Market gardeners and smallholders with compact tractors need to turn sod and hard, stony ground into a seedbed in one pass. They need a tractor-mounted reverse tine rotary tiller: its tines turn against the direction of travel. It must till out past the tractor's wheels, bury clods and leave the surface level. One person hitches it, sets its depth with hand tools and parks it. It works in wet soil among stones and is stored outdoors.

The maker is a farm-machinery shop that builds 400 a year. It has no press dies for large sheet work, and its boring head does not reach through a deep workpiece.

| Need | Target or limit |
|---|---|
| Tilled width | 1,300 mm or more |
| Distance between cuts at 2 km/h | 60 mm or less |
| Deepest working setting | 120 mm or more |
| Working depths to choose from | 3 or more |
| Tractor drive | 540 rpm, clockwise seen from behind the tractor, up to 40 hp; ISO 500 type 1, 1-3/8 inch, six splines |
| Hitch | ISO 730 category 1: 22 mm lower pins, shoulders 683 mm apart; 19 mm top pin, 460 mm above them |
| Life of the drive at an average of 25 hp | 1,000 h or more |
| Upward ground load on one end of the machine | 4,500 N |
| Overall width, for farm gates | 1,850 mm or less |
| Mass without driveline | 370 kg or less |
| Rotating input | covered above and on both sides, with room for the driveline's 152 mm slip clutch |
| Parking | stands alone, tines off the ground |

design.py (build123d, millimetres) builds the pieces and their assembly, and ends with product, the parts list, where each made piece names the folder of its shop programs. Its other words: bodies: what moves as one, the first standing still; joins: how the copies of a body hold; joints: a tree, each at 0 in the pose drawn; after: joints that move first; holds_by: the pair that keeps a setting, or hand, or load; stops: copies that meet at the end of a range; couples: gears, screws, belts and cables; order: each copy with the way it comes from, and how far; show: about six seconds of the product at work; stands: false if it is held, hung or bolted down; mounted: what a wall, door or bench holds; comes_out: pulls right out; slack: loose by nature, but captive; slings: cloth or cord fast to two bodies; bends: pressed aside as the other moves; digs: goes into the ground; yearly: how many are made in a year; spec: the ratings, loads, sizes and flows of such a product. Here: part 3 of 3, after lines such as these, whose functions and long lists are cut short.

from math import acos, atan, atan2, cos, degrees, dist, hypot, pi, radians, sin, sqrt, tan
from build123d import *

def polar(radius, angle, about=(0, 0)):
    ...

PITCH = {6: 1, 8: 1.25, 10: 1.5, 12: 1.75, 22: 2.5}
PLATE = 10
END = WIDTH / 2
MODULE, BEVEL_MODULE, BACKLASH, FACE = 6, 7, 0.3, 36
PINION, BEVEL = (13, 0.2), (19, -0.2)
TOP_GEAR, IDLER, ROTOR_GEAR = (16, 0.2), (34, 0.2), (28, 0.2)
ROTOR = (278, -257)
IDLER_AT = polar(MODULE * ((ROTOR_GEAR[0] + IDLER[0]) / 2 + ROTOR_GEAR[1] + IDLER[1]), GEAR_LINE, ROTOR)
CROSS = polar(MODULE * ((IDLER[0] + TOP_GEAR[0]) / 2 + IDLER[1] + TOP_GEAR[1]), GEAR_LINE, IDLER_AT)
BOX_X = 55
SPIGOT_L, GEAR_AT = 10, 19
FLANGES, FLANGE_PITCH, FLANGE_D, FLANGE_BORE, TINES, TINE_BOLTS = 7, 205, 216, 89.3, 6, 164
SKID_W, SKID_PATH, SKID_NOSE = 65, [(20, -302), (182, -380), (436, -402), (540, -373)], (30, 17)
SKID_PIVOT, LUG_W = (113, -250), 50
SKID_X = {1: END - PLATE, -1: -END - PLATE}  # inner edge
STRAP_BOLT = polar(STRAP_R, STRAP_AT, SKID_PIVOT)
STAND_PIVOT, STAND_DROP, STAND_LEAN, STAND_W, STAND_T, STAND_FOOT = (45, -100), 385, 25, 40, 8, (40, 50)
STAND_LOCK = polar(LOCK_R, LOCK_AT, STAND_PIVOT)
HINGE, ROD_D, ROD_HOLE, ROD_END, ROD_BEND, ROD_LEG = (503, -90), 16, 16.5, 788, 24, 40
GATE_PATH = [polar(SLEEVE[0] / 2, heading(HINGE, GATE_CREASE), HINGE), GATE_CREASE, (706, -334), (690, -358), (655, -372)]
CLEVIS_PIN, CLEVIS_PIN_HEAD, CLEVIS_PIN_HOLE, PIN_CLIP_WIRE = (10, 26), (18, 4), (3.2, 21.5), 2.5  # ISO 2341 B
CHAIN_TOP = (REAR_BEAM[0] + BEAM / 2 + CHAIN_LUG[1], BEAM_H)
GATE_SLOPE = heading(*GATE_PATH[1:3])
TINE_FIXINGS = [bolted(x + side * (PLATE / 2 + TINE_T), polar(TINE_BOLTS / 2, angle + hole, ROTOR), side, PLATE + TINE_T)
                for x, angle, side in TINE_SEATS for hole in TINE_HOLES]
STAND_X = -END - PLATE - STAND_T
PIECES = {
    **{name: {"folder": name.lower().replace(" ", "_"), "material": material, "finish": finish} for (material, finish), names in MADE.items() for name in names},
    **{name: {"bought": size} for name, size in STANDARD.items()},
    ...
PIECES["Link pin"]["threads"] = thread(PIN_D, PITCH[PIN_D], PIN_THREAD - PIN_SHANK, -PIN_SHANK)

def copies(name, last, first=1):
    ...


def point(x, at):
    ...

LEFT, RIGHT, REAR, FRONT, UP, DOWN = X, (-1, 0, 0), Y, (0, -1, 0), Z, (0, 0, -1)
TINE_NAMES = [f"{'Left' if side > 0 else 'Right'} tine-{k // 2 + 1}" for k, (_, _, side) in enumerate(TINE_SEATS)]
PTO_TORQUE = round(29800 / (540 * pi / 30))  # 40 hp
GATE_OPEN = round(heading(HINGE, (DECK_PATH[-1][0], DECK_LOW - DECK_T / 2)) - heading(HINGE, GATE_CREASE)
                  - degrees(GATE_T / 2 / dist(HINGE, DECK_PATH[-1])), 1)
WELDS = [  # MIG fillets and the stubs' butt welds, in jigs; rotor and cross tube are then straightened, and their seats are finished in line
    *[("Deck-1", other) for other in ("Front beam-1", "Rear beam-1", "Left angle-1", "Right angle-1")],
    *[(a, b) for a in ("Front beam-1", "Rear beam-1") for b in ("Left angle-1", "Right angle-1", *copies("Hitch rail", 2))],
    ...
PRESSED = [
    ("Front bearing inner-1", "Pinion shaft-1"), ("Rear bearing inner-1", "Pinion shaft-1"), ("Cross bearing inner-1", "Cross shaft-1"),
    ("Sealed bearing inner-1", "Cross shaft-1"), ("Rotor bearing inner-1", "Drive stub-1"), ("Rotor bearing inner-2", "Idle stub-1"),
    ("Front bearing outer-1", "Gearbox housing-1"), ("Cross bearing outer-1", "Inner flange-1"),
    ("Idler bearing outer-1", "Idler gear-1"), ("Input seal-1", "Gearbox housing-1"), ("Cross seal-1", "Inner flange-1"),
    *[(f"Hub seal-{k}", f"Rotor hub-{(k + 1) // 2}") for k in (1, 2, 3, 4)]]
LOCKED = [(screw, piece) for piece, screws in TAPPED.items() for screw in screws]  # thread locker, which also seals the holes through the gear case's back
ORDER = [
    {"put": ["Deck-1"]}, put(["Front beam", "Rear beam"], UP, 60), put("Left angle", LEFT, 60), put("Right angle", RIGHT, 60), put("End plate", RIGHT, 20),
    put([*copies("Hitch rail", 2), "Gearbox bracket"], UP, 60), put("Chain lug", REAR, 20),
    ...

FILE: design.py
def depth_setting(name, side, k, swing):
    """Nut and rear bolt come off; the skid then swings freely about the front bolt, and is bolted again at 5, 0, -5, -10 or -15 degrees."""
    x, off, out = SKID_X[side] + side * PLATE / 2, 37 * 360, 45
    nut, bolt, skid = (f"{name} {part}" for part in ("nut", "bolt", "skid"))
    return [
        {"name": bolt, "type": "slide", "on": "frame", "moves": bolt, "at": point(x, STRAP_BOLT), "axis": [side, 0, 0], "range": [0, out],
         "comes_out": True, "after": {nut: off}},
        {"name": nut, "type": "screw", "on": bolt, "moves": nut, "at": point(x, STRAP_BOLT), "axis": [-side, 0, 0], "range": [0, off],
         "pitch": PITCH[12], "comes_out": True},
        {"name": skid, "type": "hinge", "on": "frame", "moves": skid, "at": point(x, SKID_PIVOT), "axis": LEFT, "range": swing,
         "after": {nut: off, bolt: out}, "holds_by": [f"Skid bolt-{k + 2}", f"Depth strap-{k}"]}]


product = {
    "name": "Reverse tine rotary tiller",
    "yearly": 400,
    "pieces": PIECES,
    "bodies": {
        "frame": ["Deck-1"],
        "input": ["Pinion shaft-1", "Front bearing inner-1", "Rear bearing inner-1"],
        "cross shaft": ["Cross shaft-1", "Bevel gear-1", "Top gear-1", "Cross bearing inner-1", "Sealed bearing inner-1", *copies("Shaft circlip", 2)],
        "idler": ["Idler gear-1", "Idler bearing outer-1", "Bore circlip-1"],
        "rotor": ["Rotor tube-1", "Drive stub-1", "Idle stub-1", "Rotor gear-1", *copies("Rotor flange", FLANGES), *TINE_NAMES,
                  *[copy for name in ("Tine bolt", "Tine nut") for copy in copies(name, len(TINE_FIXINGS))],
                  *[copy for name in ("Rotor bearing inner", "End washer", "Lock washer", "End screw") for copy in copies(name, 2)]],
        "tailgate": ["Tailgate-1", "Hinge tube-1", *copies("Tailgate cheek", 2), "Chain lug-2", "Chain washer-2", "Chain bolt-1", "Jam nut-1", "Chain nut-1"],
        "chain pin": ["Clevis pin-1", "Pin clip-1", "Chain washer-1"],
        "stand": ["Stand leg-1"],
        "lock pin": ["Clevis pin-2"],
        "lock clip": ["Pin clip-2"],
        **{f"{side} {part}": body for k, side in enumerate(("left", "right"), 1) for part, body in (
            ("skid", [f"Skid-{k}", f"Skid lug-{k}", f"Depth strap-{k}"]), ("bolt", [f"Skid bolt-{k + 2}"]), ("nut", [f"Skid nut-{k + 2}"]))}},
    "joins": [[*pair, "weld"] for pair in WELDS] + [[*pair, "press"] for pair in PRESSED]
    + [[clip, "Hinge rod-1", "clamp"] for clip in copies("R-clip", 2)] + [["Pin clip-1", "Clevis pin-1", "clamp"]]
    + [[*pair, "glue"] for pair in LOCKED],
    "joints": [  # each shaft's axis points the way that it turns in work
        {"name": "pto", "type": "hinge", "on": "frame", "moves": "input", "at": point(BOX_X, CROSS), "axis": FRONT},
        {"name": "cross shaft", "type": "hinge", "on": "frame", "moves": "cross shaft", "at": point(END / 2, CROSS), "axis": RIGHT},
        {"name": "idler", "type": "hinge", "on": "frame", "moves": "idler", "at": point(END + GEAR_AT + FACE / 2, IDLER_AT), "axis": LEFT},
        {"name": "rotor", "type": "hinge", "on": "frame", "moves": "rotor", "at": point(0, ROTOR), "axis": RIGHT},
        {"name": "tailgate", "type": "hinge", "on": "frame", "moves": "tailgate", "at": point(0, HINGE), "axis": LEFT, "range": [0, GATE_OPEN], "holds_by": "load"},
        {"name": "chain pin", "type": "hinge", "on": "frame", "moves": "chain pin", "at": point(BOX_X, CHAIN_TOP), "axis": LEFT, "slack": True},
        {"name": "lock pin", "type": "slide", "on": "frame", "moves": "lock pin", "at": point(STAND_X, STAND_LOCK), "axis": LEFT, "range": [0, 30],
         "comes_out": True, "after": {"lock clip": 25}},
        {"name": "lock clip", "type": "slide", "on": "lock pin", "moves": "lock clip", "at": point(-END - CLEVIS_PIN_HOLE[1], STAND_LOCK), "axis": REAR,
         "range": [0, 25], "comes_out": True, "holds_by": ["Pin clip-2", "Clevis pin-2"]},
        {"name": "stand", "type": "hinge", "on": "frame", "moves": "stand", "at": point(STAND_X, STAND_PIVOT), "axis": LEFT, "range": [-4.5, 260.5],
         "after": {"lock clip": 25, "lock pin": 30}, "holds_by": ["Clevis pin-2", "Stand leg-1"]},
        *depth_setting("left", 1, 1, [-152, 5.5]), *depth_setting("right", -1, 2, [-176.5, 5.5])],
    "couples": [
        {"follows": "cross shaft", "drive": "pto", "ratio": PINION[0] / BEVEL[0], "between": ["Bevel gear-1", "Pinion shaft-1"]},
        {"follows": "idler", "drive": "cross shaft", "ratio": TOP_GEAR[0] / IDLER[0], "between": ["Idler gear-1", "Top gear-1"]},
        {"follows": "rotor", "drive": "idler", "ratio": IDLER[0] / ROTOR_GEAR[0], "between": ["Rotor gear-1", "Idler gear-1"]}],
    "stops": [{"joint": "tailgate", "at": GATE_OPEN, "between": ["Tailgate-1", "Deck-1"]}],
    "bends": [["Pin clip-2", "Clevis pin-2"]],
    "slings": [["Chain-1", "frame", "tailgate"]],  # a steel chain, which folds link by link
    "order": ORDER,
    "show": [{"move": {"pto": 920}, "seconds": 2, "steady": True}, {"move": {"pto": 1840, "tailgate": 35}, "seconds": 2, "steady": True},
             {"move": {"pto": 2760, "tailgate": 0}, "seconds": 2, "steady": True}],
    "stands": False,
    "mounted": copies("Link pin", 2),  # in the lower links; the top link also holds the mast, by the tractor's own pin
    "digs": TINE_NAMES,
    "spec": {"size": [1680, 795, 973], "grams": 331000,
             "loads": [{"joint": "pto", "newton_metres": PTO_TORQUE}, {"on": "Tailgate-1", "newtons": 500, "way": [0, *polar(1, GATE_SLOPE + 90)], "at": point(0, GATE_PATH[2])},
                       {"on": "Skid-1", "newtons": 4500, "way": UP, "at": point(SKID_X[1] + SKID_W / 2, SKID_PATH[2])}]},
}
